**Product brief: crop-spraying quadcopter drone**

**Who needs it, and why**
Contractors and growers spray wet, steep or small fields that a tractor can't enter. They need an electric four-rotor drone that two people can carry, and that goes from field to field in a pickup.

**Work it must do**
- Carry 16 kg of spray liquid.
- Fly for 9 minutes on one battery, drawing no more than 5.5 kW on average over a spraying flight.
- Have total lift of at least 1.5 times the take-off mass.
- Spray out a full load in under 4 minutes at 3 bar.
- Not drip once spraying stops.

**Size and mass**
- Up to 25 kg ready to fly, without liquid.
- In flight, within 2.2 x 2.2 m over the turning blades.
- Packed for transport, within 1.0 x 0.9 m and 0.5 m high. Packing takes no tools.
- At least 70 mm free above the ground when standing.

**Loads and environment**
- Land with a full load at 2 g on all feet.
- Keep the full tank seated when it is thrown upward with 1 g.
- Work in its own spray, in dust and in light rain, and be washed down daily.

**What it must fit**
- The battery that customers already own and charge: 12 cells, 44.4 V, 22 Ah, 236 x 160 x 105 mm, 6.1 kg, with slots for blade contacts at one end and a latch notch underneath, near the other.
- Standard flat-fan spray tips, changed by hand.

**Service**
- The battery is swapped without tools in under a minute.
- The tank comes out for cleaning without disturbing the electronics.

**Volume**
- 500 drones a year.

**Design reasoning**

**1. Loads first**

I estimate 21.9 kg dry with battery. With 16 kg of liquid that is 37.9 kg, and I size everything for 40 kg.
- Hover: 40 x 9.81 / 4 = 98 N per rotor.
- Full lift: 69 kg in total, or 170 N per rotor.
- Landing at 2 g: 196 N per foot.

**2. The tank hangs through the frame**

The liquid is 42% of the take-off mass and it disappears in flight, so its centre must lie near the rotors' centre.
- *Tank under the frame.* The space ahead of the battery is about 177 x 192 mm. There, 16 L would be 470 mm deep, but the frame's underside is only 248 mm up.
- *Tank on top.* On a 400 x 240 mm plan it would be 167 mm high, with all the liquid above the arms.
- *Tank through the frame.* The full load's centre is 20 mm ahead of the rotor centre and 5 mm below the arm axis. I take this one. It costs a large hole in both frame plates.

**3. Rotors of 840 mm**

In hover each rotor draws 32 A from the battery. With the pumps and electronics that is about 130 A, or 5.8 kW, at 40 kg. Hover power goes roughly with 1/diameter, so 700 mm rotors would take 6.9 kW and flatten the 977 Wh pack in 8.5 minutes if the load has to be carried the whole way. The rotors stand 1,060 mm apart, which leaves 220 mm between tips.

**4. Direct-drive motors**

| Axis | Needs | Has |
|---|---|---|
| Rotor, hover, 3,000 rpm | 4 N m | 4.5 N m rated |
| Rotor, full lift, 3,950 rpm | 7 N m | 8 N m peak |
| Speed controller (0.08 N m/A) | 50 A; 88 A | 80 A; 100 A for 10 s |
| Pump, 2.5 L/min at 3 bar | 12.5 W, 0.03 N m before losses | 0.13 N m |

A winding of 120 rpm/V needs 33 V at full lift, plus about 10 V for losses and battery sag. That fits in 44.4 V. At 100 rpm/V the first figure is 39.5 V, and it doesn't fit. Lift goes through the shaft and the lower 6001 bearing into the motor base.

**5. Arms fold sideways, in a pinwheel**

An arm that folds down would reach over 350 mm below its hinge, which is only 275 mm above the ground. So the hinges are vertical, and all arms turn 130 degrees clockwise: one across the nose, one across the tail, one along each side. Neighbouring one-piece propellers would cross at the corners, so each blade pivots and lies back along its arm.

The outer tube is 40 x 1.5 mm in 6061. The tubes' worst section is the inner arm's cross hole in the seat: 170 N x 0.542 m = 92 N m on 2,740 mm³, or 34 MPa.

**6. The fold lock is a union nut**

A sleeve with an M48 x 2 thread draws the tongue's cone in and clamps two butt faces. It unscrews by hand and slides back. Leads and hose pass a 26 x 15 mm window beside the hinge, with loose turns on each side. Friction washers brake the folded arm; whether they hold it on a rough road is to be tested.

Hand tightening at 5 N m gives about 5 / (0.2 x 0.048) = 0.5 kN. Full lift puts up to 57 N m on the joint, a pull of about 1.25 kN across the 45.5 mm collar. The lower edge of the butt faces can therefore open slightly, even at hover's 33 N m, with the sleeve carrying the pull. Wear and stiffness here need a test. Worked like this, a hand-tight sleeve can unscrew in flight; each needs a spring catch, released by thumb. How it holds is still to be worked out: 0.5 kN stretches the sleeve by less than 0.001 mm, or 0.2 degrees of its thread, so a catch that drops into notches would hold only after the pull is gone.

**7. Two thin plates instead of one thick one**

Each arm brings up to 170 N x 0.515 m = 88 N m to its seat. A single 4 mm plate, 60 mm wide, would see 550 MPa. Two 2 mm plates with 50 mm between them turn the moment into 1.7 kN in each plate, or 17 MPa between the seat's bolt holes. Milled beams join the plates along the waist, and moulded bands close nose and tail.

**8. Blades in PA6-GF30, moulded over a bronze bush**

A 94 g blade with its centre 182 mm out pulls 0.094 x 0.182 x 440² = 3.3 kN at 4,200 rpm. That is 24 MPa on the 14 x 10 mm bush and 15 MPa on the root's neck of about 215 mm². Full lift bends the neck as well: 85 N x 0.26 m = 22 N m on about 400 mm³ is 55 MPa, and the thinner blade just beyond it sees more, both less what the centrifugal pull relieves. That relief and the fatigue life of moist PA6-GF30 are still to be worked out; if they fall short, the root and the blade next to it must be thicker. Flutes core the root from above; the underside, which lift puts in tension, stays whole.

**9. Nozzles under the rotors**

A separate boom would need its own folding joints. Four lances under the motors fold with the arms. Each has a spring-loaded valve that opens at about 0.5 bar, and a bought twin nozzle. Eight tips pass 4.7 L/min at 3 bar; two pumps give 5 L/min.

**10. Battery under the tail**

It balances the pumps, sensors and power board at the nose. Acetal rails guide it onto a blade socket, and a bevelled latch clicks in. Two 16 mm² leads run inside the frame to the power board. Each arm has an XT90 outlet for 40 A, or 90 A peak, against 32 A in hover and a limit of 85 A.

**11. Skids on bent tube**

The rear foot stands 150 mm outside its socket's mouth: 196 N x 0.15 m = 29 N m on 296 mm³ of 18 x 1.5 mm tube gives about 100 MPa. At the frame, 180 mm from the foot, the moment is 35 N m. The socket's bolts pass both plates, so that both share this moment.

**How it is made**
- Plates, deck, hoops, clips and brackets: laser-cut sheet, bent where needed. Changes cost no tooling.
- Beams, arm seats, motor mounts, blade holders, leg sockets: bar or extruded profile, sawn and milled.
- Hinge halves, sleeves, motor bases, bells, shafts, lances: turned, then milled or drilled where needed.
- Blades, bands, valve bodies, caps: injection-moulded, with draft and even walls.
- Tank: HDPE, rotationally moulded, because it is closed and undercut; its threaded necks are welded on.
- Canopy: vacuum-formed ASA.
- Outer arm tubes, skid rails and legs: drawn tube, sawn; the legs are bent.
- Bought: battery, motor parts, controllers, pumps, nozzles, sensors, fittings, screws.

**How it goes together**
1. Fit nuts, grommets, beams, flow meters and power board to the lower plate. Add seats, bands and leg posts, then the upper plate.
2. Build each arm complete with motor and lance, push it into its seat and bolt it. Nip the band bolts up lightly.
3. Set the canopy brackets in place and bolt on the landing gear, whose bolts also hold the front pair. Hang the battery cradle, sensors and pumps.
4. Plug in the power board through the hatch; close it with the avionics deck.
5. Lower the tank in, clip it, and fit canopy, blades and battery.

**Check against the brief**

Two needs are missed: sleeve catches and arm fuses aren't worked out, and the model below has neither. These, the tank's clips, the battery's slots, the flight controller's limits and the tests of plates, folds, arms and blades hold up its release.
- 16 kg of liquid: met; the tank holds 16 L up to the filler neck.
- 9 minutes: met by calculation. Even at full weight throughout, 130 A takes 19.5 of 22 Ah. Old packs to be tested.
- 5.5 kW average: met by calculation; the draw starts at 5.8 kW and falls to about 5.8 x (24 / 40)^1.5 = 2.7 kW as the tank empties, so it averages about 4.2 kW.
- Lift: 69 / 37.9 = 1.8 times, by calculation; to be tested.
- Emptying: met by calculation, 16 / 4.7 = 3.4 minutes with 3 bar at the tips; losses in hoses and valves to be tested.
- No dripping: to be tested.
- Mass: 21.9 kg, met as an estimate.
- Size in flight: met, 1.9 x 1.9 m.
- Packed size: met, about 0.86 x 0.81 x 0.44 m, without tools. Take the battery out first, because the arm across the tail blocks it.
- Ground clearance: met, 82 mm under the nozzle tips.
- 2 g landing: 100 MPa in the leg, where 6061-T6 yields at about 240 MPa; to be tested.
- Tank thrown upward: not shown yet; to be tested. Of 18 kg the front clip takes about 103 N. A 2 mm deck would bend up by about 4 mm under it and let the tank rise. The deck is 4 mm thick and bends 4 / 2³ = 0.5 mm, and the clip itself gives about 0.3 mm. The tank's rubber pads take up these 0.8 mm: they are 6 mm thick in a gap of 5 mm, so the clips press the tank down from the start. That loads a clip with up to about 150 N, or 130 MPa of the 193 MPa at which 5052-H32 yields. But only 0.2 mm is left for the rubber's set and the moulded tank's tolerance, which take more. The clips need shims to set their height; the model has none yet.
- Battery swap: no tools; the time is to be tested.
- Battery fit: met for the 236 x 160 x 105 mm case, with 0.3 mm free at each side and 1 mm above. The brief doesn't place the contact slots and latch notch; they must be measured on a customer's battery, and the socket and latch matched to them.
- Hand-changed tips: met, with quarter-turn caps.
- Tank removal: met. Canopy, two clips, one hose and one lead come off; the avionics stay.
- Spray and wash-down: trims, seals and potting are provided; to be tested.
- 500 a year: met by the processes chosen.

**Weak spots**
- The plates are only 31 mm wide beside the tank, before holes. Full yaw may bring about 130 MPa at the worst hole, an estimate to be tested.
- The arms' first bending mode, estimated at 40 to 50 Hz, lies near hover speed (50 Hz). Rotors must be balanced. Hover drops through it to 37 Hz as the tank empties, so a run-up must show that the arms won't crack; the cure is wider, heavier tubes and folds, since thicker walls alone may not lift the mode past 50 Hz.
- Blade life at the bush and neck needs a start-stop spin test.
- The arm outlets have no fuses of their own, only the battery's. A shorted lead could burn before that one blows, so each outlet needs a fuse, sized to bear 85 A for 10 s and still save the lead. The pack sags 5 V at 345 A, or 0.0145 ohm, so the fuse must also break about 50 / 0.0145 = 3.4 kA. Four bolted fuses of about 41 x 12 mm don't fit the 34 x 42 mm that is free on the power board; type and place are still to be worked out. Pulling the battery is the only isolator.
- Four rotors leave no reserve if one fails. The drone then falls, so the flight controller must be set to at most 10 m above the ground and 8 m/s, and its fence to keep 30 m from anyone; the model doesn't hold these settings yet. That covers 4 m before it reacts (0.5 s), 11 m of braking at 3 m/s² and 11 m of falling (1.4 s at 8 m/s). Reaction and braking are to be tested with a full tank.

design.py (build123d, millimetres) builds the pieces and their assembly, and ends with product, the parts list, where each made piece names the folder of its shop programs. Its other words: bodies: what moves as one, the first standing still; joins: how the copies of a body hold; joints: a tree, each at 0 in the pose drawn; stops: copies that meet at the end of a range; springs: their two ends; cables: drawn only; order: each copy with the way it comes from, and how far; show: about six seconds of the product at work; bends: pressed aside as the other moves; yearly: how many are made in a year; spec: the ratings, loads, sizes and flows of such a product; drives: what moves each axis; tools: tool points with their payload; balances: it walks, flies, swims or balances. Part 1 of 4:

FILE: design.py
"""Crop-spraying quadcopter for a 16 kg load: nose toward -x, left side toward -y, feet on z = 0."""
from collections import defaultdict
from functools import cache
from math import atan2, cos, degrees, radians, sin, tan

from build123d import *


# ---- Rotor layout
ARM_Z, MOTOR_XY, PROP_D = 275, 530, 840
FRONT_SWEEP, REAR_SWEEP = 49, 45                 # arm to the long axis
FRONT_REACH, REAR_REACH, INNER_REACH = 300, 335, 180   # fold to rotor; arm seat to fold

# ---- Centre frame: seats, beams and bands between two plates
PLATE, FRAME_H = 2, 50
FRAME_LOW, FRAME_HIGH = ARM_Z - FRAME_H / 2, ARM_Z + FRAME_H / 2
UNDERSIDE, TOPSIDE = FRAME_LOW - PLATE, FRAME_HIGH + PLATE
WAIST = 130
WAIST_R = 120                                    # the plates sweep from the waist into the seats
NOSE_NOTCH, TAIL_NOTCH = (-15, 0, 8), (-6, 9, 15)   # where they meet a seat: along the arm, off the seat's side, radius
NOSE = [(-301, 0, 300), (-287, 104, 50), (-222, 137, 40)]     # half outline: x, y, corner radius
TAIL = [(248, 0, 300), (240, 116, 30), (172, 141, 0)]
BAND_INSET, BAND_WALL, BOSS_D, DRAFT = 1, 3, 9.5, 0.6
NOSE_BOLTS, TAIL_BOLTS = [(-290.5, 25), (-282.5, 83), (-233, 124)], [(239, 34), (235, 92), (194.5, 125.5)]
BEAM_X, BEAM_T, BEAM_POCKET, BEAM_THREAD = (-137, 83), 8, 6, 7.5
BEAM_SCREWS = (-125, -55, 10, 72)
BEAM_WEDGES = [[(-118, 16), (-62, 16), (-62, -16), (-118, -16)], [(-48, 16), (68, 4), (68, -4), (-48, -16)]]
SEAT_W, SEAT_L, SEAT_MITRE, SLIT = 60, 70, 25, 2
SEAT_BOLTS = [(-9, 26), (-45, 26), (-9, -26), (-45, -26), (-27, 0)]   # two pinch the slit, the last crosses the arm
SEAT_VOID = [(12, 22), (21.5, 22), (21.5, 13)]
HATCH_X, HATCH, HATCH_R = -247.5, (63, 144), 15
DECK = [(-284, 60, 8), (-273, 95.5, 6), (-214, 95.5, 6)]   # half outline
DECK_T, DECK_SCREWS, DECK_LEADS = 4, [(-266, 89.5), (-222, 89.5)], (-227, 34)   # thick enough to hold the tank's front clip down

# ---- Arm and fold
TUBE_D, TUBE_WALL, ROOT_D, SPIGOT_D, SPIGOT_L, INNER_BORE = 40, 1.5, 48, 44, 55, 39
JOINT_D, JOINT_BORE, JOINT_WEB, BOND_L, BOND_GAP, TUBE_GAP = 42, 33, 15, 30, 0.06, 0.24   # glue gaps on a turned seat and in a drawn bore
FORK_L, TONGUE_L, COLLAR_D, CONE_X = 60, 52, 45.5, 19   # the sleeve's lip bears on a 45 degree cone behind the tongue's collar
FOLD, PIVOT_Y, KNUCKLE_R, RELIEF_R, TONGUE_T, PIN_D, PIN_L = 130, -12, 8, 12, 10, 6, 32
BUSH_D, PIN_SEAT, CUTTER_R, DISC_D, DISC_H, FRICTION_T = 8, 8, 4.2, 16, 1, 1   # a disc spring and a friction washer on each cheek
FORK_GAP = TONGUE_T + 2 * (DISC_H + FRICTION_T)
BUSH_L = FORK_GAP - 0.4                          # its ends hold the disc springs and washers
WINDOW_Y, WINDOW, WINDOW_ROUND, WINDOW_RIM = 7, (26, 15), 3, 3.3   # cable way beside the knuckle, its mouth rounded
SLEEVE_D, SLEEVE_X, SLEEVE_TRAVEL, SLEEVE_PLAY = 52, (-26, 28), 54, 0.1
LOCK_D, LOCK_PITCH, LOCK_L, LOCK_DEPTH = 48, 2, 10, 17   # M48 x 2: its length on the fork, and with its relief in the sleeve
LOCK_CORE = round(LOCK_D - 1.083 * LOCK_PITCH, 2)
GROOVE_X, GROOVE_DEPTH = 24.5, 1.65              # in the sleeve's lip, for an O-ring 41 x 2
PIN_FIT, CROSS_PIN_Y = 0.02, -3                  # pin holes are reamed under size; an XT90 plug passes beside the cross pins
FORK_PIN_X, TONGUE_PIN_X = -FORK_L - BOND_L / 2, TONGUE_L + BOND_L / 2

# ---- Motor mount, about the point where the rotor axis crosses the arm
MOUNT_X, MOUNT_D, MOUNT_BORE, MOUNT_W, MOUNT_Z = (-103, 30), 48, 39.2, 50, (15, 30)
MOUNT_SOCKET, MOUNT_PLAY, MOUNT_BEVEL, KEEL_W, KEEL_Z = 58, 0.04, 8, 22, -29
SLIT_SAW, SLIT_END = 50, (-31, -40)              # the slitting saw, and where its centre stops; the slit also lets rain out
CLAMP_X, CLAMP_Z, LOCK_X = (-90, -50, -13), -24.5, -71
FINS_Z, FIN_GAP = (18.5, 22.5, 26.5), (1, 1.5)   # grooves between the cooling ribs
ESC_X, ESC_W, ESC_FLOOR, ESC_WELL_X, ESC_WELL, ESC_WELL_Z, ESC_BULGE = (-90, 14), 33, 22, -30, 26, 12, 5
MOTOR_BOLT, MOTOR_THREAD, COVER_SCREW_X, COVER_THREAD, PHASE_X, PHASE_PITCH = 20.5, 10.5, -86, 7, -29, 7.5
PHASE_PIN, PHASE_SLEEVE, PHASE_HOLE, PHASE_DEPTH = 4.5, 5.8, 6.2, 11   # the stator's three bullet pins plug into the controller
ESC_PAD, ESC_GAP = (42, 28, 1.5), 1              # foam presses the controller onto the mount, which cools it
ESC_TOP = MOUNT_Z[1] - ESC_GAP
LAMP_D, LAMP_L, LAMP_WALL, LAMP_SEAT, LAMP_SPIGOT, BOARD_T = 46, 22, 2.5, 42, 9, 1.6
LAMP_SCREW_X, LAMP_SPOT, LAMP_HOLE, LAMP_LEAD_Z = MOUNT_X[1] - 5, 0.3, 3.2, 10

# ---- Motor and propeller, heights above the arm axis
BASE_Z, BASE_D, BASE_T, PILOT_D, STEP_D = MOUNT_Z[1] + PLATE, 72, 5, 32, 46
BEARING, BEARING_Z, BEARING_LIP, BEARING_SEAT = (12, 28, 8), (36, 53), 1.5, 27.98   # 6001 in N7 seats
STATOR_D, STATOR_BORE, STATOR_Z, TEETH, MAGNETS = 96, 40, (43, 59), 36, 42
BELL_D, BELL_WALL, BELL_Z, BELL_CEILING, BELL_BEVEL = 108, 2, (37, 68), 64.5, 6
HUB_D, HUB_TOP, RING_BORE, RING_T, RING_GAP, RING_SPOKE, MAGNET_LOW = 44, 73, 86, 1.5, 0.8, 10, 40
VENTS, VENT_R, VENT_SPOKE, VENT_CORNER = 8, (23.5, 45), 5, 3.5
SHAFT_HEAD, SHAFT_HEAD_T, SPACER_D, HOLDER_PCD = 18, 3, 16, 31
SHAFT_LOW = BEARING_Z[0] + 0.5                   # short of the bearing, so that the screw clamps the inner rings
PIVOT_R, HOLDER_W, HOLDER_T, HOLDER_BOSS, HOLDER_GAP, CAP_T, SHOULDER_L = 32, 30, 7, 31, 12, 4, 20
ROOT_DISC, ROOT_T, ROOT_BUSH, ROOT_GROOVE, WASHER_T, PIVOT_D, HOLDER_BORE = 32, 10, 14, 0.7, 0.8, 8, 14
ROOT_NECK = (16, 27)                             # distance from the pivot and width; the folded blade's neck passes the holder's boss
SHOULDER_SEAT = SHOULDER_L - CAP_T - HOLDER_GAP
PIVOT_THREAD, SHOULDER_THREAD, PIVOT_BOSS = 6, 11, 14
WAVE, WAVE_POCKET = (21, 27, 1), 27.4            # bore, outside and fitted height of the wave spring
WAVE_SINK = WAVE[2] + ROOT_T + 2 * WASHER_T - HOLDER_GAP
PIVOT_BOSS_H = SHOULDER_SEAT + SHOULDER_THREAD - HOLDER_T
BLADE_Z = HUB_TOP + HOLDER_T + HOLDER_GAP - WASHER_T - ROOT_T / 2
# Blade sections: distance from the pivot, chord, thickness, thickness of the edges, pitch angle, camber, sweep of mid-chord
BLADE = [(*ROOT_NECK, ROOT_T, ROOT_T, 0, 0, 0), (32, 32, 9.2, 6.5, 5, 1, 0.9), (48, 42, 7.6, 3, 12, 2.2, 3), (80, 64, 5, 1.2, 19, 3, 7),
         (125, 72, 4.4, 1, 16, 3.6, 9), (200, 63, 4, 1, 11, 3.1, 7), (285, 48, 3.2, 1, 8, 2.3, 5),
         (350, 34, 2.4, 1, 7, 1.5, 5), (374, 25, 1.9, 1, 6.5, 1, 7), (PROP_D / 2 - PIVOT_R, 16, 1.6, 1, 6, 0.6, 9)]
BLADE_CROWN = 0.06                               # each edge bulges by this share of its thickness, which is its draft
# Four flutes core the root out from above: their width, floor and sweep at the first four sections
ROOT_FLUTES = [(2, 3.7, 0), (2.6, 4, 0.7), (3.8, 4, 1.8), (5, 5.6, 3)]
ROOT_RIB, ROOT_FILLET, ROOT_DRAFT = 4.5, 0.7, 1  # between the flutes, at their floors and on their sides
ROOT_LOOP, ROOT_FLUTE_END = 12.1, 9              # the outer pair meets round the bush, the inner pair ends before it

# ---- Spray lance, heights from the arm axis
RELIEF_W, ROD_COLLAR, ROD_COLLAR_L, ROD_D, ROD_BORE, ROD_THREAD, UNION, UNION_L, FINE = 2.65, 30, 15, (19, 17), 8, 16, 14, 9, 1.5
ROD_TOP, ROD_SHOULDER, NUT_SKIRT, STUB_BORE, VALVE_NECK = KEEL_Z + UNION_L, KEEL_Z - ROD_COLLAR_L + 1, 5.5, 5, 14
VALVE_Z, VALVE_D, VALVE_X, VALVE_TOP, VALVE_BOTTOM, HUB_OD = -116, 22, (-6, 23), 22, -25, 20
CHAMBER_D, SEAT_D, ORIFICE, VALVE_LIFT = 16, 9, 4.5, 1
VALVE_CAP_D, VALVE_CAP_X, VALVE_CAP_WALL, DIAPHRAGM_T, PLUNGER_T, SPRING_D, SPRING_WIRE = 28, (15, 35), 2.5, 1, 2, 7, 0.6
VALVE_HEX, OUTLET_THREAD, OUTLET_L, GASKET_T, SQUEEZE = 21, 18, 10, 1.5, 0.3
TWIN_Z, UNION_NUT, TWIN_NECK, TWIN_COLLAR, TWIN_FORK = VALVE_Z + VALVE_BOTTOM - GASKET_T + SQUEEZE, (26, 18), 13, 3, -12
SPLAY, FAN_TWIST, BRANCH_AT, BRANCH_D, BRANCH_L, BAYONET_Z = 25, 8, (15, -23), 16, 16, 10
NOZZLE_CAP_D, NOZZLE_CAP_X, WING_SPAN, TIP_FLANGE, TIP_D, TIP_FLATS = 28, (5, 24), 36, 2.5, 12, 9.5

# ---- Canopy
RIM_Z, CANOPY_WALL, CANOPY_LEAN, CANOPY_END, TANK_HALF = 303.2, 2.2, 5, -68, 120
CANOPY_WAIST = (-150, TANK_HALF, 120)
CANOPY_ACROSS = (0, 35, 70, 105, 145)
CANOPY_ROOF = [(-310, (326, 326, 326, 324, 320)), (-280, (355, 354, 350, 340, 329)), (-250, (388, 385, 372, 355, 342)),
               (-215, (417, 412, 389, 368, 352)), (-180, (431, 426, 398, 372, 354)), (-140, (431, 426, 400, 372, 350)),
               (-100, (426, 421, 400, 373, 348)), (-70, (422, 417, 401, 376, 348)), (-40, (418, 414, 400, 377, 350))]
SCOOP_R, SCOOP = 26, [(-168, 62, 431), (-102, 65, 426)]
CREASE_R, BRACKET_T, BRACKET_W, BRACKET_H, BRACKET_FOOT, CANOPY_SCREW_H, SEAL_W = 5, 1.5, 16, 22, 14.8, 14, 6
REAR_FOOT = 11.3                                 # the rear brackets' screws keep away from the edge of the tank's opening
REAR_SEAL_T, REAR_SEAL_SQUEEZE = 6, (1, 2.2)     # squeezed against the canopy and against the tank

# ---- Tank
TANK_WALL, TANK_Z, TANK_X, BACK_HALF, BACK_CORNER, TANK_LEAN, TANK_R = 3, 307, (-66, 238), 129, (8, 30), 6, 8
LIP_X, LIP_HALF, LIP_H = (-214, 251), (32, 112), (20, 18)   # the ledges that the clips hold down
TANK_ACROSS = (0, 35, 70, 100, 136)
TANK_ROOF = [(-75, (421, 417, 403, 386, 358)), (-20, (414, 412, 402, 385, 356)), (35, (412, 411, 403, 383, 348)),
             (90, (410, 409, 402, 379, 340)), (145, (406, 405, 397, 376, 340)), (195, (394, 392, 384, 369, 346)),
             (250, (375, 373, 367, 358, 346))]
RIDGE_X, RIDGE_SLOPE, RIDGE_LEAN, RIDGE_R = 90, 21, 8, 20   # a slanting ridge on each side of the back; the wall leans in above and below it
WELL_X, WELL_HALF, WELL_CORNER, WELL_BACK, BELLY_Z, TANK_GAP = -205, 96, 43, -30, 254, 3
WELL_TAIL = [(130, WELL_HALF, 24), (152, 76, 24), (202, 76, 24)]              # between the plates
STEP_X, STEP_HALF, STEP_Z = 1, 77, 171           # over the battery's socket
HUMP_X, HUMP_HALF, HUMP_RIDGE, HUMP_EAVES = -200, 109, (42, 406), 361         # under the canopy
FLUTE_X, FLUTE_Z, FLUTE_R, FLUTE_DEPTH = -73, (158, 205), 10, 2.5
SUMP_X, SUMP_Z, SUMP_R, SUMP_SLOPE, DRAIN_D = -97, 118, 40, 9, 56
FILLER_X, FILLER_D, FILLER_BOSS, BOSS_Z, FILLER_CAP, DRAIN_CAP, CAP_WALL = 158, 90, 108, 411, 15, 14, 3
NECK_L, NECK_WALL, NECK_PITCH, NECK_PILOT, STRAINER_RIM = 16, 5, 2, 2.5, 1.5
FILLER_Z, DRAIN_Z, FILLER_HOLE, DRAIN_HOLE = BOSS_Z + NECK_L, SUMP_Z - NECK_L, FILLER_D - 2 * NECK_WALL, DRAIN_D - 2 * NECK_WALL
OUTLET_X, OUTLET_D, BARB_D, BUSH_FLANGE, LEVEL_AT = -184, 14, 10, 2, (62, 58)   # ports are sealed by rubber bushes; the level switch by radius and angle
TRIM_LIP, TRIM_WALL, TRIM_SQUEEZE = 5, 1.5, 0.8  # edge trim between each plate and the tank
PADS, PAD, PAD_SQUEEZE = [(-183, 97, 45), (-24, 112, 0), (220, 50, 90)], (40, 14), 1   # x, y and angle; the clips press the tank onto them
CLIP_X, CLIP_Z, CLIP_H, CLIP_HEEL, CLIP_SCREW = (-227, 264), (TOPSIDE + DECK_T, TOPSIDE), 25, -10, 13   # on the deck and behind the tail

# ---- Landing gear, in the leaning plane of a side frame
GEAR_D, GEAR_WALL, GEAR_BEND, GEAR_LEAN, LEG_SLOPE = 18, 1.5, 45, 30, 47
SKID_X, SKID_Y, FOOT_D, FOOT_L, COUPLER_D, COUPLER_L, COUPLER_BOLT = 291, 240, 32, 22, 24, 48, 17
FRONT_HEEL, FRONT_KNEE, REAR_HEEL = -358, (-394, 108), 421
SOCKET_W, SOCKET_DEPTH, SOCKET_TAIL, SOCKET_T, SOCKET_SCREWS = 24, (15, 42), -20, 14, (-13, 3)
LEG_POST = (25, 20)                              # between the plates above each socket
SOCKET_EAR, SOCKET_PINCH, SOCKET_SLIT, SOCKET_THREAD = 18, (35, 13.5), (39, 29), 7.5
GEAR_PLAY, SPOT_D, SPOT_FACE = 0.1, 9, 0.9

# ---- Battery bay
BATTERY_X, BATTERY_W, BATTERY_Z = (4, 240), 160, (135, 240)
CONTACT, CONTACT_PITCH = (24, 2, 14), 12
RAIL_Y, RAIL_W, RAIL_T, RAIL_X, RAIL_SCREWS = 73, 22, 4, (-14, 244), (2, 228)
GUIDE_H, GUIDE_PLAY, GUIDE_LEAD = 15, 0.3, (20, 2.7)   # the rail's upright guides the battery's side; length and depth of its lead-in
RAIL_SINK, HEAD_DROP = 10.2, 0.6                 # the screw heads lie just below the battery
HOOP_HALF, FRONT_HOOP_X, HOOP_FLANGE, BEND_R = BATTERY_W / 2 + 6, (-16, 18), 119, 2
HOOP_FLOOR = BATTERY_Z[0] - RAIL_T
REAR_HOOP = [(HOOP_FLOOR + 6, 212, 246), (190, 192, 226), (UNDERSIDE - 10, 204, 234)]   # z, front and rear edge
FRONT_HOOP_SCREWS, REAR_HOOP_SCREWS = [(-8, 110), (10, 110)], [(209, 56), (227, 56)]
LATCH_X, LATCH_SCREW, LATCH_STROKE, LATCH_NOSE, LATCH_RAMP, PLUG_SCREW = 228, 14, 6, (12, 8), 30, (-7, 20)
BATTERY_PADS, BATTERY_PAD, BATTERY_RAMP, BATTERY_PLAY = [(14, 18), (184, 18)], (60, 8), 24, 1
TERRAIN_AT, TERRAIN, TERRAIN_SCREWS = (202, 36), (50, 28, 8), [(220, 29), (220, 43)]

# ---- Pumps, sensors and electronics
PUMP_X, PUMP_Y, PUMP_W, PUMP_Z, PUMP_MOTOR, PORT_Z = -235, 74, 50, (135, 180), (42, 38), 168
PUMP_SCREW, PUMP_FLANGE_X, PUMP_FLANGE_Y = 17, -270, 8
PUMP_FRONT, PUMP_MID = PUMP_X - PUMP_W / 2, sum(PUMP_Z) / 2
ELBOW_STEM, ELBOW_PORT, FITTING_D, PUSH_IN, SUCTION_DROP = 28, 18, 13, 14, 42   # push-in fittings for 8 mm hose
METER_AT, METER_Z, METER_SCREW, HOSE_D, HOSE_Z = (-118, 114), 186, 21, 8, 263
MAST_X, MAST_SCREWS, CAMERA_SCREW = -264, [(-251, 12)], 28
CAMERA_Z, CAMERA, LAMP_Y = 224, (32, 104, 32), 33
RADAR_Z, RADAR, RADAR_X, RADAR_SCREW = 151, (28, 78, 66), -284, 18
ANTENNA_AT, ANTENNA_LEAN, ANTENNA_D, STALK_D, STALK_L, STALK_Z = (248, -138), 44, 50, 5, 60, 13
ANTENNA_TURN, FOOT_SCREW = 8, 4.2
BOARD_AT, BOARD, BOARD_SCREWS, BOARD_Z = -250, (70, 96), [(-280, 11), (-240, 11)], 256
OUTLETS_X, PUMP_OUTLET_X, TERMINAL_AT, HEADER_AT = (-273, -250), -232, (-225.5, 24), (-225, 8)
XT90, XT90_PITCH, XT90_PINS, MICROFIT, MICROFIT_PEG = (21, 27, 11), 10.9, 24.6, (10, 12, 7.5), 4.6
LEAD_PLUG, SIGNAL_PLUG = (8, 10, 16), (10, 4.5, 8)   # Micro-Fit for the regulator; the flight controller's JST PH fits no 44 V socket
TERMINAL, TERMINAL_ROWS, TERMINAL_PINS, TERMINAL_PIN, TERMINAL_HOLE, LUG_T, LUG_BARREL = (16, 16, 14), 6, 2.54, 1.13, 1.5, 2.5, (10, 9, 22)
DUCT_Y, BATTERY_LEAD_AT, NOSE_LEAD_AT = 102, (-26, 109), (-236, 74)
LEAD_HOLE, PLUG_HOLE, GROMMET_WALL, GROMMET_LIP = 12, 18, 1.5, 1.5                        # each lead's plug passes its grommet
METER_LEAD_AT, TERRAIN_LEAD_AT, ANTENNA_LEAD_AT = (-82, 112), (202, 97), (212, -104)
HUB, CONTROLLER, RADIO, REGULATOR = (64, 34, 16), (46, 73, 19), (64, 40, 22), (36, 54, 15)
CONTROLLER_AT, RADIO_AT, HUB_AT, REGULATOR_AT, FOAM_T = (-261, 0), (-246, 65), (-246, -64), (-258, 0), 3   # the regulator hangs under the deck
LINK_AT, LINK, SMA_D, SMA_PITCH, SMA_L, SMA_NUT = (-46, 114), (10, 105), 6.35, 0.706, 10, (8, 2)   # the radio's two antennas, on SMA jacks (1/4-36)

# ---- Fasteners: coarse pitch, clearance hole, hole for a self-clinching nut
PITCH, CLEAR, CLINCH_HOLE, STANDOFF_HOLE = {3: 0.5, 4: 0.7, 5: 0.8, 6: 1, 8: 1.25}, {3: 3.4, 4: 4.5, 5: 5.5}, 5.4, 4.2
POINT, EDGE, PRESS = 140, 0.5, 0.04              # drill point; lead-in chamfer; interference of a press fit
COLLET_D = HOSE_D - 2 * PRESS                    # the grip of a push-in port
UP, DOWN = (Align.CENTER, Align.CENTER, Align.MIN), (Align.CENTER, Align.CENTER, Align.MAX)


# ---- Sketch and feature helpers

def polar(r, angle):
    return r * cos(radians(angle)), r * sin(radians(angle))


def both(points):
    """The points and their mirror images across the long axis."""
    return [(x, s * y) for x, y in points for s in ((-1, 1) if y else (1,))]


def mirrored(half):
    """A whole outline from its half at y >= 0."""
    return half + [(p[0], -p[1], *p[2:]) for p in half[::-1] if p[1]]


def outline(corners, plane=Plane.XY, inset=0):
    """A sketch through corners (x, y) or (x, y, radius), drawn in by inset."""
    points = [c[:2] for c in corners]
    anticlockwise = sum(a[0] * b[1] - b[0] * a[1] for a, b in zip(points, points[1:] + points[:1])) > 0
    with BuildSketch() as flat:
        with BuildLine():
            Polyline(*(points if anticlockwise else points[::-1]), close=True)
        make_face()
        for x, y, r in [c for c in corners if len(c) > 2 and c[2]]:
            fillet(flat.vertices().sort_by_distance((x, y, 0))[0], r)
        if inset:
            offset(amount=-inset, kind=Kind.INTERSECTION)
    return plane * flat.sketch.face()


def level(z):
    return Plane.XY.offset(z)


def facing(point, way, x_dir=None):
    """The place at point whose z axis looks that way."""
    return Plane(point, x_dir=x_dir, z_dir=way).location


def round_x(profile):
    """Revolves a half section (x, radius) about x."""
    revolve(outline(profile), Axis.X)


def round_z(profile, mode=Mode.ADD):
    """Revolves a half section (radius, z) about z."""
    revolve(outline(profile, Plane.XZ), Axis.Z, mode=mode)


def post(d, length, mode=Mode.ADD):
    """A cylinder standing on each current place."""
    Cylinder(d / 2, length, align=UP, mode=mode)


def sink(d, depth):
    """A flat-bottomed hole down from each current place."""
    Cylinder(d / 2, depth, align=DOWN, mode=Mode.SUBTRACT)


def tap_depths(size, thread):
    """Core diameter and drilled depth of a blind tapped hole."""
    return round(size - PITCH[size], 1), thread + 2 * PITCH[size]


def tapped(size, thread):
    """A blind tapped hole down from each current place."""
    core, depth = tap_depths(size, thread)
    sink(size, thread)
    sink(core, depth)
    with Locations((0, 0, -depth)):
        Cone(0, core / 2, core / 2 / tan(radians(POINT / 2)), align=DOWN, mode=Mode.SUBTRACT)


def drafted(d, length, mode=Mode.ADD, angle=DRAFT):
    """A moulded boss or core pin that tapers away from each current place."""
    Cone(d / 2, d / 2 - length * tan(radians(angle)), length, align=UP, mode=mode)


def flare(depth):
    """What the draft adds to the radius of a moulded bore, from its floor to its mouth."""
    return depth * tan(radians(DRAFT))


def folded(line, t, plane, radius=BEND_R):
    """The section of a bent strip, t thick, about its middle line."""
    with BuildSketch() as strip:
        with BuildLine():
            FilletPolyline(*line, radius=radius + t / 2)
        trace(line_width=t)
    return plane * strip.sketch


def sharp(part, angle=12):
    """The edges at which two faces meet in a crease."""
    normals = defaultdict(list)
    for face in part.faces():
        for edge in face.edges():
            normals[edge].append(face.normal_at(edge @ 0.5))
    return ShapeList(edge for edge, n in normals.items() if len(n) == 2 and n[0].get_angle(n[1]) > angle)


def roof(across, rows, inset=0):
    """A smooth sheet lofted through rows of heights, or the sheet that lies inset below it."""
    grid = [[Vector(x, y, z) for z, y in sorted(both(zip(heights, across)), key=lambda p: p[1])] for x, heights in rows]
    sheet = Shell.make_loft([Wire([Edge.make_spline(row, parameters=[p.Y for p in row])]) for row in grid]).face()
    if not inset:
        return sheet
    steps = [k / 24 for k in range(25)]
    down = -inset if sheet.normal_at(0.5, 0.5).Z > 0 else inset
    return Face.make_surface_from_array_of_points([[sheet.position_at(u, v) + sheet.normal_at(u, v) * down for u in steps] for v in steps], tol=0.02)


# ---- Canopy and tank

def canopy_plan(end=CANOPY_END + 20):
    return mirrored([*NOSE, CANOPY_WAIST, (end, TANK_HALF)])


def under(sheet):
    """All that lies below a roof sheet."""
    return Solid.extrude(sheet, (0, 0, -200))


@cache
def canopy_form(inset=0):
    """The canopy as one solid, with stock below the rim and behind the open end."""
    stock = 10
    with BuildPart() as form:
        extrude(outline(canopy_plan(), level(RIM_Z - stock), inset - stock * tan(radians(CANOPY_LEAN))), 160, taper=CANOPY_LEAN)
        add(under(roof(CANOPY_ACROSS, CANOPY_ROOF, inset)), mode=Mode.INTERSECT)
        creases = [e for e in sharp(form.part) if e.bounding_box().min.Z > RIM_Z and e.center().X < CANOPY_END - 5]
        fillet(creases, CREASE_R - inset)
        for side in (-1, 1):                     # a long scoop on each shoulder of the crest
            a, b = (Vector(x, side * y, z) for x, y, z in SCOOP)
            r = SCOOP_R + inset
            with BuildSketch(Plane(a, x_dir=b - a, z_dir=(b - a).cross(Vector(0, side, 1)))) as scoop:
                with Locations(((b - a).length / 2, 0)):
                    SlotCenterToCenter((b - a).length, 2 * r)
                split(bisect_by=Plane.XZ, keep=Keep.TOP if side < 0 else Keep.BOTTOM)
            revolve(axis=Axis(a, b - a), mode=Mode.SUBTRACT)
        fillet([e for e in sharp(form.part, 1) if e.bounding_box().min.Z > RIM_Z + 40 and e.center().X < CANOPY_END - 5], CREASE_R - inset)
    return form.part


def canopy_seats():
    """Where the four brackets stand: x runs in from the canopy's wall. The front pair is held by the outer leg bolts."""
    (x0, y0, _), (x1, y1, _) = NOSE[1:]
    corner, way = Vector(x0, y0), Vector(x1 - x0, y1 - y0).normalized()
    front = corner + way * way.dot(spot(socket_places()[2], SOCKET_SCREWS[1]) - corner)
    seats = [(front.X, front.Y, degrees(atan2(way.Y, way.X)) - 90), (CANOPY_END - 26, TANK_HALF, -90)]
    return [Pos(x, s * y, TOPSIDE) * Rot(0, 0, s * a) for x, y, a in seats for s in (-1, 1)]


def canopy_wall(height, depth=0):
    """On the leaning wall above a bracket's seat, depth under its outside, looking outward."""
    return Pos(0, 0, RIM_Z - TOPSIDE) * Rot(0, CANOPY_LEAN - 90, 0) * Pos(height, 0, -depth)


def make_canopy():
    with BuildPart() as canopy:
        add(canopy_form())
        add(canopy_form(CANOPY_WALL), mode=Mode.SUBTRACT)
        split(bisect_by=level(RIM_Z), keep=Keep.TOP)
        split(bisect_by=Plane.YZ.offset(CANOPY_END), keep=Keep.BOTTOM)
        with Locations(*[seat * canopy_wall(CANOPY_SCREW_H, -1) for seat in canopy_seats()]):
            sink(CLEAR[5], CANOPY_WALL + 2)
    return canopy.part


def well_plan(tail=WELL_TAIL):
    """The part of the tank that hangs through the upper plate."""
    return mirrored([(WELL_X, WELL_HALF - WELL_CORNER, 24), (WELL_X + WELL_CORNER, WELL_HALF, 24), *tail])


def sump_plan():
    """The part that hangs through the lower plate."""
    return well_plan([(WELL_BACK, WELL_HALF, TANK_R), (WELL_BACK, STEP_HALF), (STEP_X, STEP_HALF, 12)])


def hump_section(half=HUMP_HALF):
    """Across the tank under the canopy, its roof carried on to y = half: y, z, corner radius."""
    (y, z), low = HUMP_RIDGE, TANK_Z + HUMP_HALF - half
    side = [(y, z, 40), (half, z + (HUMP_EAVES - z) * (half - y) / (HUMP_HALF - y)), (half, low)]
    return side + [(-y, *rest) for y, *rest in side[::-1]]


def sump_height(radius):
    return SUMP_Z + (radius - SUMP_R) * tan(radians(SUMP_SLOPE))


def tank_well(inset):
    """What hangs through the frame: a conical floor, a flute in each side, and a step over the battery's socket."""
    r, far, top = TANK_R - inset, 400, HUMP_EAVES - 14
    with BuildPart() as well:
        extrude(outline(well_plan(), level(DRAIN_Z), inset), far)
        side = [(-far, 0), (WELL_BACK, 0), (WELL_BACK, BELLY_Z, 3), (far, BELLY_Z), (far, top), (-far, top)]
        extrude(outline(side, Plane.XZ, inset), far, both=True, mode=Mode.INTERSECT)
        floor = [(0, SUMP_Z + inset), (SUMP_R, SUMP_Z + inset), (far, sump_height(far) + inset), (far, 2 * far), (0, 2 * far)]
        revolve(outline(floor, Plane((SUMP_X, 0, 0), x_dir=(1, 0, 0), z_dir=(0, -1, 0))), Axis((SUMP_X, 0, 0), (0, 0, 1)), mode=Mode.INTERSECT)
        fillet(sharp(well.part), r)
        for x, y in both([(FLUTE_X, WELL_HALF + FLUTE_R - FLUTE_DEPTH)]):
            (low, high), flute = FLUTE_Z, FLUTE_R + inset
            with BuildSketch(Plane.XZ.offset(-y)) as groove:
                with Locations((x, (low + high) / 2)):
                    SlotCenterToCenter(high - low, 2 * flute, rotation=90)
                split(bisect_by=Plane.YZ.offset(x))
            revolve(axis=Axis((x, y, 0), (0, 0, 1)), mode=Mode.SUBTRACT)
    with BuildPart() as step:
        extrude(outline(mirrored([(WELL_BACK - 30, STEP_HALF, 12), (STEP_X, STEP_HALF, 12)]), level(STEP_Z + inset), inset), FRAME_HIGH - STEP_Z)
        fillet(sharp(step.part), r)
    return [well.part, step.part]


def tank_top(inset):
    """What lies on the frame: the hump under the canopy, the back with its filler boss, and a ledge for each clip."""
    r, (front, rear), far, low = TANK_R - 2 - inset, TANK_X, 160, TANK_Z - 5
    upper_edges = lambda part: [e for e in sharp(part) if e.center().Z > TANK_Z]
    with BuildPart() as hump:
        extrude(outline(mirrored([(HUMP_X, HUMP_HALF, 22), (front + 40, HUMP_HALF, 22)]), level(low - 5), inset), far)
        extrude(outline(hump_section(HUMP_HALF + 20), Plane.YZ, inset), 2 * far, both=True, mode=Mode.INTERSECT)
        fillet(upper_edges(hump.part), r)
    with BuildPart() as back:
        (run, fall), away = polar(1, RIDGE_SLOPE), BACK_HALF - far * tan(radians(RIDGE_LEAN))
        across = Plane((RIDGE_X, 0, TANK_Z), x_dir=(fall, 0, run), z_dir=(run, 0, -fall))
        extrude(outline(mirrored([(-far, away), (0, BACK_HALF, RIDGE_R), (far, away)]), across, inset), 2 * far, both=True)
        side = [(front, low - 5), *[(rear - up * tan(radians(TANK_LEAN)), TANK_Z + up) for up in (-10, far)], (front, TANK_Z + far)]
        extrude(outline(side, Plane.XZ, inset), far, both=True, mode=Mode.INTERSECT)
        for end, radius in zip((-1, 1), BACK_CORNER):
            fillet([e for e in sharp(back.part) if abs((e % 0.5).Z) > 0.9 and end * e.center().X > 0], radius - inset)
        add(under(roof(TANK_ACROSS, TANK_ROOF, inset)), mode=Mode.INTERSECT)
        fillet(upper_edges(back.part), r)
    with BuildPart() as top:
        add([hump.part, back.part])
        split(bisect_by=level(low), keep=Keep.TOP)
        fillet(upper_edges(top.part), 2 + inset)
        split(bisect_by=level(TANK_Z + inset), keep=Keep.TOP)
        fillet(top.faces().sort_by(Axis.Z)[0].edges(), r)
    with BuildPart() as bulges:
        with Locations((FILLER_X, 0, HUMP_EAVES)):
            post(FILLER_BOSS - 2 * inset, BOSS_Z - HUMP_EAVES - inset)
        plans = [(LIP_X[0], LIP_HALF[0], 10), (HUMP_X + 30, LIP_HALF[0], 10)], [(rear - 60, LIP_HALF[1], 12), (LIP_X[1], LIP_HALF[1], 30)]
        for plan, seat, high in zip(plans, CLIP_Z, LIP_H):
            extrude(outline(mirrored(plan), level(seat + CLIP_H - high + inset), inset), high - 2 * inset)
        fillet(sharp(bulges.part), r)
    return [top.part, *bulges.solids()]


@cache
def tank_form(inset=0):
    """The tank as one solid. It holds 16 L up to the filler's neck."""
    with BuildPart() as form:
        add(tank_well(inset) + tank_top(inset))
        fillet(sharp(form.part), 2 + inset)
    return form.part


def floor_place(radius, angle):
    """On the sloping floor round the sump, looking outward."""
    return Pos(SUMP_X, 0, 0) * Rot(0, 0, angle) * Pos(radius, 0, sump_height(radius)) * Rot(0, 180 - SUMP_SLOPE, 0)


def outlet_place():
    return floor_place(SUMP_X - OUTLET_X, 180)


def level_place():
    return floor_place(*LEVEL_AT)


def tank_holes():
    """Place and diameter: the two necks, the outlet and the level switch."""
    return [(Pos(FILLER_X, 0, BOSS_Z), FILLER_HOLE), (facing((SUMP_X, 0, SUMP_Z), (0, 0, -1)), DRAIN_HOLE), (outlet_place(), OUTLET_D), (level_place(), OUTLET_D)]


def make_tank():
    with BuildPart() as tank:
        add(tank_form())
        add(tank_form(TANK_WALL), mode=Mode.SUBTRACT)
        for place, d in tank_holes():
            with Locations(place * Pos(0, 0, 1)):
                sink(d, TANK_WALL + 3)
    return tank.part


def tank_neck(d, recess=0):
    """Thread d x 2 outside, sealing face on z = 0. Its flat underside is spin-welded onto the tank, with the pilot in the hole."""
    r, hole = d / 2, d / 2 - NECK_WALL
    bore, pilot, low = hole - TANK_WALL, hole - 0.1, -NECK_L - NECK_PILOT
    mouth = [(bore, -recess), (hole, -recess), (hole, 0)] if recess else [(bore, 0)]
    with BuildPart() as neck:
        round_z([*mouth, (r - 1, 0), (r, -1), (r, -NECK_L), (pilot, -NECK_L), (pilot, low + EDGE), (pilot - EDGE, low), (bore, low)])
    return neck.part


def make_filler_neck():
    return tank_neck(FILLER_D, STRAINER_RIM)


def make_drain_neck():
    return tank_neck(DRAIN_D)


def screw_cap(d, depth, ribs, vent=0, spigot=0):
    """A ribbed cap for a neck of diameter d, ceiling on z = 0 and mouth down."""
    r, lean = d / 2 + CAP_WALL, tan(radians(1))
    with BuildPart() as cap:
        round_z([(0, 0), (d / 2, 0), (d / 2, -depth), (r + depth * lean, -depth), (r, CAP_WALL, 2.5), (0, CAP_WALL)])
        with Locations((0, 0, -depth)), PolarLocations(r - 0.5, ribs):
            drafted(4, depth - 1, angle=2)
        if vent:                                 # seat for the valve's stem, and air holes that its umbrella covers
            Hole(vent / 2)
            with PolarLocations(vent + 1.5, 3):
                Hole(1)
        if spigot:
            with Locations(Rot(180, 0, 0)):
                post(spigot, 3)
                post(spigot - 4, 3, Mode.SUBTRACT)
    return cap.part


def make_filler_cap():
    return screw_cap(FILLER_D, FILLER_CAP, 12, vent=4)


def make_drain_cap():
    return screw_cap(DRAIN_D, DRAIN_CAP, 4, spigot=22)


def make_tank_pad():
    with BuildPart() as pad:
        with BuildSketch():
            RectangleRounded(*PAD, 4)
        extrude(amount=TANK_Z - TOPSIDE + PAD_SQUEEZE)
    return pad.part


def make_battery_pad():
    """Side view, y down from the lower plate. It keeps the battery on its latch, and its ramp levels one that comes in nose up."""
    (length, wide), drop = BATTERY_PAD, UNDERSIDE - BATTERY_Z[1] - BATTERY_PLAY
    with BuildPart() as pad:
        extrude(outline([(0, 0), (length, 0), (length, 1), (length - BATTERY_RAMP, drop, 10), (0, drop, 2)]), wide)
    return pad.part


def make_tank_clip():
    """Reaches over one of the tank's ledges, which lies toward -x."""
    top = CLIP_H + PLATE / 2
    with BuildPart() as clip:
        extrude(folded([(8, PLATE / 2), (CLIP_HEEL, PLATE / 2), (CLIP_HEEL, top), (2 * CLIP_HEEL, top)], PLATE, Plane.XZ), 22, both=True)
        with Locations(*both([(0, CLIP_SCREW)])):
            Hole(CLEAR[4] / 2)
    return clip.part


def make_canopy_bracket():
    """Slotted foot on the upper plate, x inward; the upright leans with the canopy."""
    up = canopy_wall(BRACKET_H, CANOPY_WALL + BRACKET_T / 2).position
    heel = up.X - (up.Z - BRACKET_T / 2) * tan(radians(CANOPY_LEAN))
    with BuildPart() as bracket:
        extrude(folded([(BRACKET_FOOT + 5.2, BRACKET_T / 2), (heel, BRACKET_T / 2), (up.X, up.Z)], BRACKET_T, Plane.XZ), BRACKET_W / 2, both=True)
        with BuildSketch(), Locations(((BRACKET_FOOT + REAR_FOOT) / 2, 0)):
            SlotCenterToCenter(BRACKET_FOOT - REAR_FOOT, CLEAR[4])
        extrude(amount=BRACKET_T, mode=Mode.SUBTRACT)
        with Locations(canopy_wall(CANOPY_SCREW_H, CANOPY_WALL)):
            sink(CLINCH_HOLE, BRACKET_T)
    return bracket.part


def make_canopy_seal():
    """A splash strip under the canopy's rim, notched round brackets and bolts; the canopy's wide screw holes set its squeeze."""
    with BuildPart() as seal:
        with BuildSketch():
            add(outline(canopy_plan(), inset=-0.5))
            add(outline(canopy_plan(CANOPY_END + 40), inset=SEAL_W - 0.5), mode=Mode.SUBTRACT)
            split(bisect_by=Plane.YZ.offset(CANOPY_END), keep=Keep.BOTTOM)
            with Locations(*[Pos(0, 0, -TOPSIDE) * seat * Pos(7.6, 0) for seat in canopy_seats()]):
                Rectangle(10, BRACKET_W + 2, mode=Mode.SUBTRACT)
            with Locations(*both(NOSE_BOLTS)):
                Circle(4, mode=Mode.SUBTRACT)
        extrude(amount=GASKET_T)
    return seal.part


def make_rear_seal():
    """Foam between the canopy's open end and the tank's hump; x runs across, y up from the frame."""
    heights = dict(CANOPY_ROOF)[CANOPY_END - 2]
    inside = CANOPY_WALL - REAR_SEAL_SQUEEZE[0]
    wall = lambda z: (TANK_HALF - inside - (z - RIM_Z) * tan(radians(CANOPY_LEAN)), z - TOPSIDE)
    half = [(y, z - inside - TOPSIDE) for y, z in zip(CANOPY_ACROSS[:-1], heights)] + [wall(HUMP_EAVES + 3), wall(TANK_Z + 3)]
    with BuildPart() as seal:
        with BuildSketch():
            add(outline(half + [(-y, z) for y, z in half[:0:-1]]))
            add(outline([(y, z - TOPSIDE, *rest) for y, z, *rest in hump_section()], inset=REAR_SEAL_SQUEEZE[1]), mode=Mode.SUBTRACT)
        extrude(amount=REAR_SEAL_T)
    return seal.part


# ---- Centre frame

class Arm:
    """One arm: its heading, and the places of its seat, fold and rotor (x outward)."""

    def __init__(self, name, fore, side):
        self.name, self.fore, self.side = name, fore, side       # fore: -1 front, side: -1 left
        self.reach = FRONT_REACH if fore < 0 else REAR_REACH
        self.heading = side * (180 - FRONT_SWEEP if fore < 0 else REAR_SWEEP)
        self.spin = -fore * side                                 # 1: anticlockwise from above
        self.motor = Pos(fore * MOTOR_XY, side * MOTOR_XY, ARM_Z) * Rot(0, 0, self.heading)
        self.fold = self.motor * Pos(-self.reach, 0, 0)
        self.root = self.fold * Pos(-INNER_REACH, 0, 0)
        self.seat = self.root * Rot(0 if fore * side > 0 else 180, 0, 0)    # its long side (+y) meets the beam


ARMS = [Arm("front right", -1, 1), Arm("front left", -1, -1), Arm("rear left", 1, -1), Arm("rear right", 1, 1)]
FRONT_ARM, REAR_ARM = ARMS[0], ARMS[3]


def spot(place, x=0, y=0, z=0):
    return (place * Pos(x, y, z)).position


def plan_of(place, x=0, y=0):
    return tuple(spot(place, x, y))[:2]


def seat_bolts():
    return [plan_of(arm.seat, *p) for arm in ARMS for p in SEAT_BOLTS]


def band_bolts():
    return both(NOSE_BOLTS + TAIL_BOLTS)


def beam_screws():
    return both([(x, WAIST - BEAM_T / 2) for x in BEAM_SCREWS])


def plate_outline():
    """Nose, front seats, waist, rear seats and tail."""
    w = SEAT_W / 2

    def waist(arm):
        corner = spot(arm.seat, 0, w)
        return corner.X - (corner.Y - WAIST) / tan(radians(arm.heading)), WAIST, WAIST_R

    def notch(seat, along, off, radius):
        return *plan_of(seat, along, -w - off), radius
    front, rear = FRONT_ARM.seat, REAR_ARM.seat
    return mirrored([*NOSE[:2], notch(front, *NOSE_NOTCH), (*plan_of(front, 0, -w), 3), (*plan_of(front, 0, w), 3), waist(FRONT_ARM), waist(REAR_ARM),
                     (*plan_of(rear, 0, w), 3), (*plan_of(rear, 0, -w), 3), notch(rear, *TAIL_NOTCH), *TAIL[1::-1]])


def leg_bolts():
    return [plan_of(socket, s) for socket in socket_places() for s in SOCKET_SCREWS]


def frame_sketch(tank):
    """What both plates share: the outline, an opening round the tank, and the holes that tie them together."""
    with BuildSketch() as sketch:
        add(outline(plate_outline()))
        add(outline(tank, inset=-TANK_GAP), mode=Mode.SUBTRACT)
        with Locations(*seat_bolts(), *band_bolts(), *beam_screws(), *leg_bolts()):
            Circle(CLEAR[4] / 2, mode=Mode.SUBTRACT)
    return sketch.sketch


def pump_flange_screws():
    return both([(PUMP_FLANGE_X, PUMP_Y + s * PUMP_FLANGE_Y) for s in (-1, 1)])


def meter_screws():
    return both([(METER_AT[0] + s * METER_SCREW, METER_AT[1]) for s in (-1, 1)])


def hung_screws():
    """Hoops, brackets and flow meters are screwed from below into nuts in the lower plate."""
    return both(FRONT_HOOP_SCREWS + REAR_HOOP_SCREWS + MAST_SCREWS) + pump_flange_screws() + meter_screws()


def lower_leads():
    return both([BATTERY_LEAD_AT, METER_LEAD_AT]) + [TERRAIN_LEAD_AT]


def make_lower_plate():
    with BuildPart() as plate:
        with BuildSketch():
            add(frame_sketch(sump_plan()))
            for d, holes in ((CLINCH_HOLE, hung_screws()), (STANDOFF_HOLE, both(BOARD_SCREWS)), (HOSE_D + 1, both([METER_AT])),
                             (LEAD_HOLE, lower_leads()), (PLUG_HOLE, both([NOSE_LEAD_AT])), (SMA_D + 0.25, both([LINK_AT]))):
                with Locations(*holes):
                    Circle(d / 2, mode=Mode.SUBTRACT)
        extrude(amount=PLATE)
    return plate.part


def make_upper_plate():
    with BuildPart() as plate:
        with BuildSketch():
            add(frame_sketch(well_plan()))
            with Locations(Pos(ANTENNA_AT) * Rot(0, 0, 125) * Pos(9, 0)):    # ear for the antenna
                SlotCenterToCenter(18, 26)
            with Locations((CLIP_X[1] - 6, 0)):                              # tab for the tank clip
                RectangleRounded(28, 44, 4)
            with Locations((HATCH_X, 0)):                                    # hatch over the plugs
                RectangleRounded(*HATCH, HATCH_R, mode=Mode.SUBTRACT)
            with Locations(*both(BOARD_SCREWS[:1])):                         # for the key
                Circle(3, mode=Mode.SUBTRACT)
            with Locations(*upper_nuts()):
                Circle(CLINCH_HOLE / 2, mode=Mode.SUBTRACT)
            with Locations(*[plan_of(ANTENNA_FOOT, *p) for p in foot_screws()]):
                Circle(CLEAR[3] / 2, mode=Mode.SUBTRACT)
            with Locations(ANTENNA_LEAD_AT):
                Circle(LEAD_HOLE / 2, mode=Mode.SUBTRACT)
        extrude(amount=PLATE)
    return plate.part


def upper_nuts():
    return both(DECK_SCREWS + [(CLIP_X[1], CLIP_SCREW)]) + [plan_of(seat, REAR_FOOT) for seat in canopy_seats()[2:]]


def make_deck():
    """Shuts the hatch and carries the avionics and the tank's front clip."""
    with BuildPart() as deck:
        with BuildSketch():
            add(outline(mirrored(DECK)))
            for d, holes in ((CLEAR[4], DECK_SCREWS), (PLUG_HOLE, [DECK_LEADS]), (CLINCH_HOLE, [(CLIP_X[0], CLIP_SCREW)])):
                with Locations(*both(holes)):
                    Circle(d / 2, mode=Mode.SUBTRACT)
        extrude(amount=DECK_T)
    return deck.part


def beam_pockets():
    return [outline([(*p, CUTTER_R) for p in wedge], Plane.XZ) for wedge in BEAM_WEDGES]


def beam_holes():
    return [facing((x, BEAM_T / 2, s * FRAME_H / 2), (0, 0, s)) for s in (-1, 1) for x in BEAM_SCREWS]


def make_side_beam():
    """Along x, outer face on y = 0 looking to -y, middle on z = 0."""
    with BuildPart() as beam:
        with Locations((sum(BEAM_X) / 2, BEAM_T / 2, 0)):
            Box(BEAM_X[1] - BEAM_X[0], BEAM_T, FRAME_H)
        extrude(beam_pockets(), -BEAM_POCKET, mode=Mode.SUBTRACT)
        with Locations(*beam_holes()):
            tapped(4, BEAM_THREAD)
    return beam.part


def band(half, bolts, arms):
    """A moulded wall between the plates from one arm seat round to the other, with a boss for each through bolt."""
    (x1, y1, _), (x2, y2, _) = half[1:]
    plan = mirrored([*half[:2], (2 * x2 - x1, 2 * y2 - y1)])
    with BuildPart() as wall:
        extrude(outline(plan, inset=BAND_INSET), FRAME_H, taper=DRAFT)
        extrude(outline(plan, Plane((0, 0, FRAME_H), (1, 0, 0), (0, 0, -1)), BAND_INSET + BAND_WALL), FRAME_H, taper=DRAFT, mode=Mode.SUBTRACT)
        with Locations(*[(x, y, 0) for x, y in both(bolts)]):
            drafted(BOSS_D, FRAME_H)
            with Locations(Pos(0, 0, FRAME_H) * Rot(180, 0, 0)):
                drafted(CLEAR[4] + 2 * flare(FRAME_H), FRAME_H, Mode.SUBTRACT)
        fillet([e for e in sharp(wall.part) if e.bounding_box().size.Z > FRAME_H - 1 and any((e.center() - Vector(*p, FRAME_H / 2)).length < BOSS_D for p in both(bolts))], 1)
        for arm in arms:
            foot, way = spot(arm.seat, 0, -SEAT_W / 2 - 0.3), spot(arm.seat, 0, -1) - spot(arm.seat)
            split(bisect_by=Plane((foot.X, foot.Y, 0), z_dir=way - Vector(0, 0, tan(radians(DRAFT)))), keep=Keep.TOP)
        split(bisect_by=Plane.YZ.offset(2 * x2 - x1 + (20 if x2 > 0 else -20)), keep=Keep.TOP if x2 > 0 else Keep.BOTTOM)
    return wall.part


def make_nose_band():
    return band(NOSE, NOSE_BOLTS, ARMS[:2])

def make_tail_band():
    return band(TAIL, TAIL_BOLTS, ARMS[2:])


def seat_section(bore):
    """The extruded section, across the arm."""
    with BuildSketch() as section:
        RectangleRounded(SEAT_W, FRAME_H, 1)
        Circle(bore / 2, mode=Mode.SUBTRACT)
        for sy, sz in ((1, 1), (1, -1), (-1, 1), (-1, -1)):
            add(outline([(sy * y, sz * z, 1.5) for y, z in SEAT_VOID]), mode=Mode.SUBTRACT)
    return section.sketch


def make_arm_seat():
    """Outer face on x = 0; the inner end is mitred so that the leads clear the tank."""
    with BuildPart() as seat:
        extrude(Plane.YZ * seat_section(SPIGOT_D), -2 * SEAT_L)
        split(bisect_by=Plane((-SEAT_L, 0, 0), z_dir=(*polar(1, SEAT_MITRE), 0)), keep=Keep.TOP)
        chamfer([e for e in seat.edges().filter_by(GeomType.CIRCLE) if abs(e.radius - SPIGOT_D / 2) < 0.01], EDGE)
        with Locations((0, SEAT_W / 2, 0)):
            Box(4 * SEAT_L, SEAT_W / 2, SLIT, mode=Mode.SUBTRACT)
        with Locations(*[(x, y, FRAME_H) for x, y in SEAT_BOLTS]):
            sink(CLEAR[4], 2 * FRAME_H)
    return seat.part


# ---- Arm and fold: x runs outward, from the fold

def cross_hole(x, d, y=0):
    with Locations((x, y, ROOT_D)):
        sink(d, 2 * ROOT_D)


def make_inner_arm():
    root, end, r, spigot = -INNER_REACH, -FORK_L, INNER_BORE / 2, SPIGOT_D / 2 - 0.02
    tail = root - SPIGOT_L
    with BuildPart() as arm:
        round_x([(tail, r), (tail, spigot - EDGE), (tail + EDGE, spigot), (root, spigot), (root, ROOT_D / 2), (end, JOINT_D / 2), (end, r)])
        cross_hole(root + SEAT_BOLTS[-1][0], CLEAR[4])
        cross_hole(FORK_PIN_X, 4, CROSS_PIN_Y)
    return arm.part


def outer_tube(reach):
    end = reach + MOUNT_X[0] + MOUNT_SOCKET
    with BuildPart() as tube:
        round_x([(TONGUE_L, TUBE_D / 2 - TUBE_WALL), (TONGUE_L, TUBE_D / 2), (end, TUBE_D / 2), (end, TUBE_D / 2 - TUBE_WALL)])
        cross_hole(TONGUE_PIN_X, 4, CROSS_PIN_Y)
        with Locations(facing((reach + LOCK_X, TUBE_D / 2, 0), (0, 1, 0))):
            sink(4.2, 4)                         # for the screw that keeps the motor upright
    return tube.part


def make_front_tube():
    return outer_tube(FRONT_REACH)


def make_rear_tube():
    return outer_tube(REAR_REACH)


def fork_blank():
    """M48 x 2 for the sleeve, behind a pilot that centres it."""
    r, spigot, tail, start = JOINT_D / 2, (INNER_BORE - TUBE_GAP) / 2, -FORK_L - BOND_L, SLEEVE_X[0]
    crest, pilot, end = LOCK_D / 2, COLLAR_D / 2, start + LOCK_L
    with BuildPart() as blank:
        round_x([(tail, JOINT_BORE / 2), (tail, spigot - EDGE), (tail + EDGE, spigot), (-FORK_L, spigot), (-FORK_L, r), (start - crest + r, r), (start, crest),
                 (end - crest + pilot, crest), (end, pilot), (KNUCKLE_R + 1, pilot), (KNUCKLE_R + 1, 0), (-JOINT_WEB, 0), (-JOINT_WEB, JOINT_BORE / 2)])
    return blank.part


def tongue_blank():
    r, collar, spigot, tail = JOINT_D / 2, COLLAR_D / 2, (TUBE_D - 2 * TUBE_WALL - TUBE_GAP) / 2, TONGUE_L + BOND_L
    with BuildPart() as blank:
        round_x([(tail, JOINT_BORE / 2), (tail, spigot - EDGE), (tail - EDGE, spigot), (TONGUE_L, spigot), (TONGUE_L, TUBE_D / 2), (TONGUE_L - 3, r),
                 (CONE_X + collar - r, r), (CONE_X, collar), (-KNUCKLE_R - 1, collar), (-KNUCKLE_R - 1, 0), (JOINT_WEB, 0), (JOINT_WEB, JOINT_BORE / 2)])
    return blank.part


def knuckle_plan(way, lug):
    """A hinge half from above (way: 1 tongue, -1 fork): butt face, then the lug or its relief, then the bevel that stops the fold."""
    far, bevel = 130, polar(36, FOLD / 2 - 90)
    with BuildSketch() as plan:
        add(outline([(0, JOINT_D), (0, PIVOT_Y), (way * bevel[0], PIVOT_Y + bevel[1]), (way * far, PIVOT_Y + bevel[1]), (way * far, JOINT_D)]))
        with Locations((0, PIVOT_Y)):
            Circle(KNUCKLE_R if lug else RELIEF_R, mode=Mode.ADD if lug else Mode.SUBTRACT)
        if lug:
            fillet([v for v in plan.vertices() if abs((Vector(v) - Vector(0, PIVOT_Y)).length - KNUCKLE_R) < 0.01 and way * v.X > -0.01], CUTTER_R)
    return plan.sketch


def cable_window(rim=0):
    with BuildSketch() as window:
        with Locations((WINDOW_Y, 0)):
            SlotOverall(WINDOW[0] + 2 * rim, WINDOW[1] + 2 * rim, rotation=90)
    return Plane.YZ * window.sketch


def cable_way(way):
    """What is cut from a hinge half (way: 1 tongue, -1 fork): the window through its web, rounded where the leads bend over it."""
    with BuildPart() as cut:
        extrude(cable_window(), JOINT_WEB + 1, dir=(way, 0, 0))
        extrude(cable_window(WINDOW_RIM), JOINT_WEB, dir=(-way, 0, 0))
        fillet(cut.faces().filter_by(Axis.X).sort_by(Axis.X)[1].inner_wires()[0].edges(), WINDOW_ROUND)
    return cut.part


def make_fork():
    with BuildPart() as fork:
        add(fork_blank())
        extrude(knuckle_plan(-1, True), JOINT_D, both=True, mode=Mode.INTERSECT)
        add(cable_way(-1), mode=Mode.SUBTRACT)
        with Locations((0, WINDOW_Y - JOINT_D / 2, 0)):
            Box(2 * RELIEF_R, JOINT_D, FORK_GAP, mode=Mode.SUBTRACT)
        with Locations((0, PIVOT_Y, COLLAR_D / 2)):
            sink(PIN_SEAT, COLLAR_D / 2 - PIN_L / 2)
            sink(PIN_D - PIN_FIT, COLLAR_D)
        cross_hole(FORK_PIN_X, 4 - PIN_FIT, CROSS_PIN_Y)
    return fork.part


def make_tongue():
    with BuildPart() as tongue:
        add(tongue_blank())
        extrude(knuckle_plan(1, True), JOINT_D, both=True, mode=Mode.INTERSECT)
        for side in (-1, 1):                     # cheeks, for the fork's lugs
            with BuildSketch(level(side * TONGUE_T / 2)):
                with Locations((0, PIVOT_Y)):
                    Circle(RELIEF_R)
            extrude(amount=side * JOINT_D, mode=Mode.SUBTRACT)
        add(cable_way(1), mode=Mode.SUBTRACT)
        with Locations((0, PIVOT_Y, JOINT_D / 2)):
            sink(BUSH_D, JOINT_D)
        cross_hole(TONGUE_PIN_X, 4 - PIN_FIT, CROSS_PIN_Y)
    return tongue.part


def make_hinge_bush():
    r, bore, length = (BUSH_D + PRESS) / 2, PIN_D / 2 + 0.05, BUSH_L
    with BuildPart() as bush:
        round_z([(bore, 0), (r, 0), (r, length - 0.3), (r - 0.3, length), (bore, length)])
    return bush.part


def make_lock_sleeve():
    """A knurled union nut: M48 x 2 on the fork, while its lip draws the tongue's cone in and so clamps the two butt faces together."""
    (mouth, end), r, crest, core, lip = SLEEVE_X, SLEEVE_D / 2, LOCK_D / 2, LOCK_CORE / 2, (JOINT_D + SLEEVE_PLAY) / 2
    cone, groove, root = CONE_X + COLLAR_D / 2, RELIEF_W / 2, JOINT_D / 2 + GROOVE_DEPTH
    with BuildPart() as sleeve:
        round_x([(mouth, crest), (mouth, r - 1), (mouth + 2, r), (end - 4, r), (end, r - 2.5), (end, lip), (GROOVE_X + groove, lip), (GROOVE_X + groove, root),
                 (GROOVE_X - groove, root), (GROOVE_X - groove, lip), (cone - lip, lip), (cone - core, core), (mouth + LOCK_DEPTH, core), (mouth + LOCK_DEPTH, crest)])
    return sleeve.part


# ---- Motor mount and motor: z is the rotor axis, x runs outward along the arm

def mount_section():
    """The extruded section: tube, controller box above, clamping keel below."""
    with BuildSketch() as section:
        Circle(MOUNT_D / 2)
        add(outline([(-MOUNT_W / 2, MOUNT_Z[0], 2), (-MOUNT_W / 2, MOUNT_Z[1], 0.5), (MOUNT_W / 2, MOUNT_Z[1], 0.5), (MOUNT_W / 2, MOUNT_Z[0], 2),
                     (MOUNT_W / 2 - 6, MOUNT_Z[0] - 4), (6 - MOUNT_W / 2, MOUNT_Z[0] - 4)]))
        add(outline([(-KEEL_W / 2, 0), (-KEEL_W / 2, KEEL_Z, 1), (KEEL_W / 2, KEEL_Z, 1), (KEEL_W / 2, 0)]))
        Circle(MOUNT_BORE / 2, mode=Mode.SUBTRACT)
        with Locations(*[(s * MOUNT_W / 2, z) for s in (-1, 1) for z in FINS_Z]):
            RectangleRounded(2 * FIN_GAP[0], FIN_GAP[1], 0.5, mode=Mode.SUBTRACT)
    return section.sketch


def motor_screws():
    return [(sx * MOTOR_BOLT, sy * MOTOR_BOLT) for sx in (-1, 1) for sy in (-1, 1)]


def controller_pocket():
    with BuildSketch() as pocket:
        with Locations((sum(ESC_X) / 2, 0)):
            RectangleRounded(ESC_X[1] - ESC_X[0], ESC_W, 5.5)
    return pocket.sketch


def controller_well():
    with BuildSketch() as well:
        with Locations((ESC_WELL_X, 0)):
            RectangleRounded(ESC_WELL, ESC_WELL, 5.5)
    return well.sketch
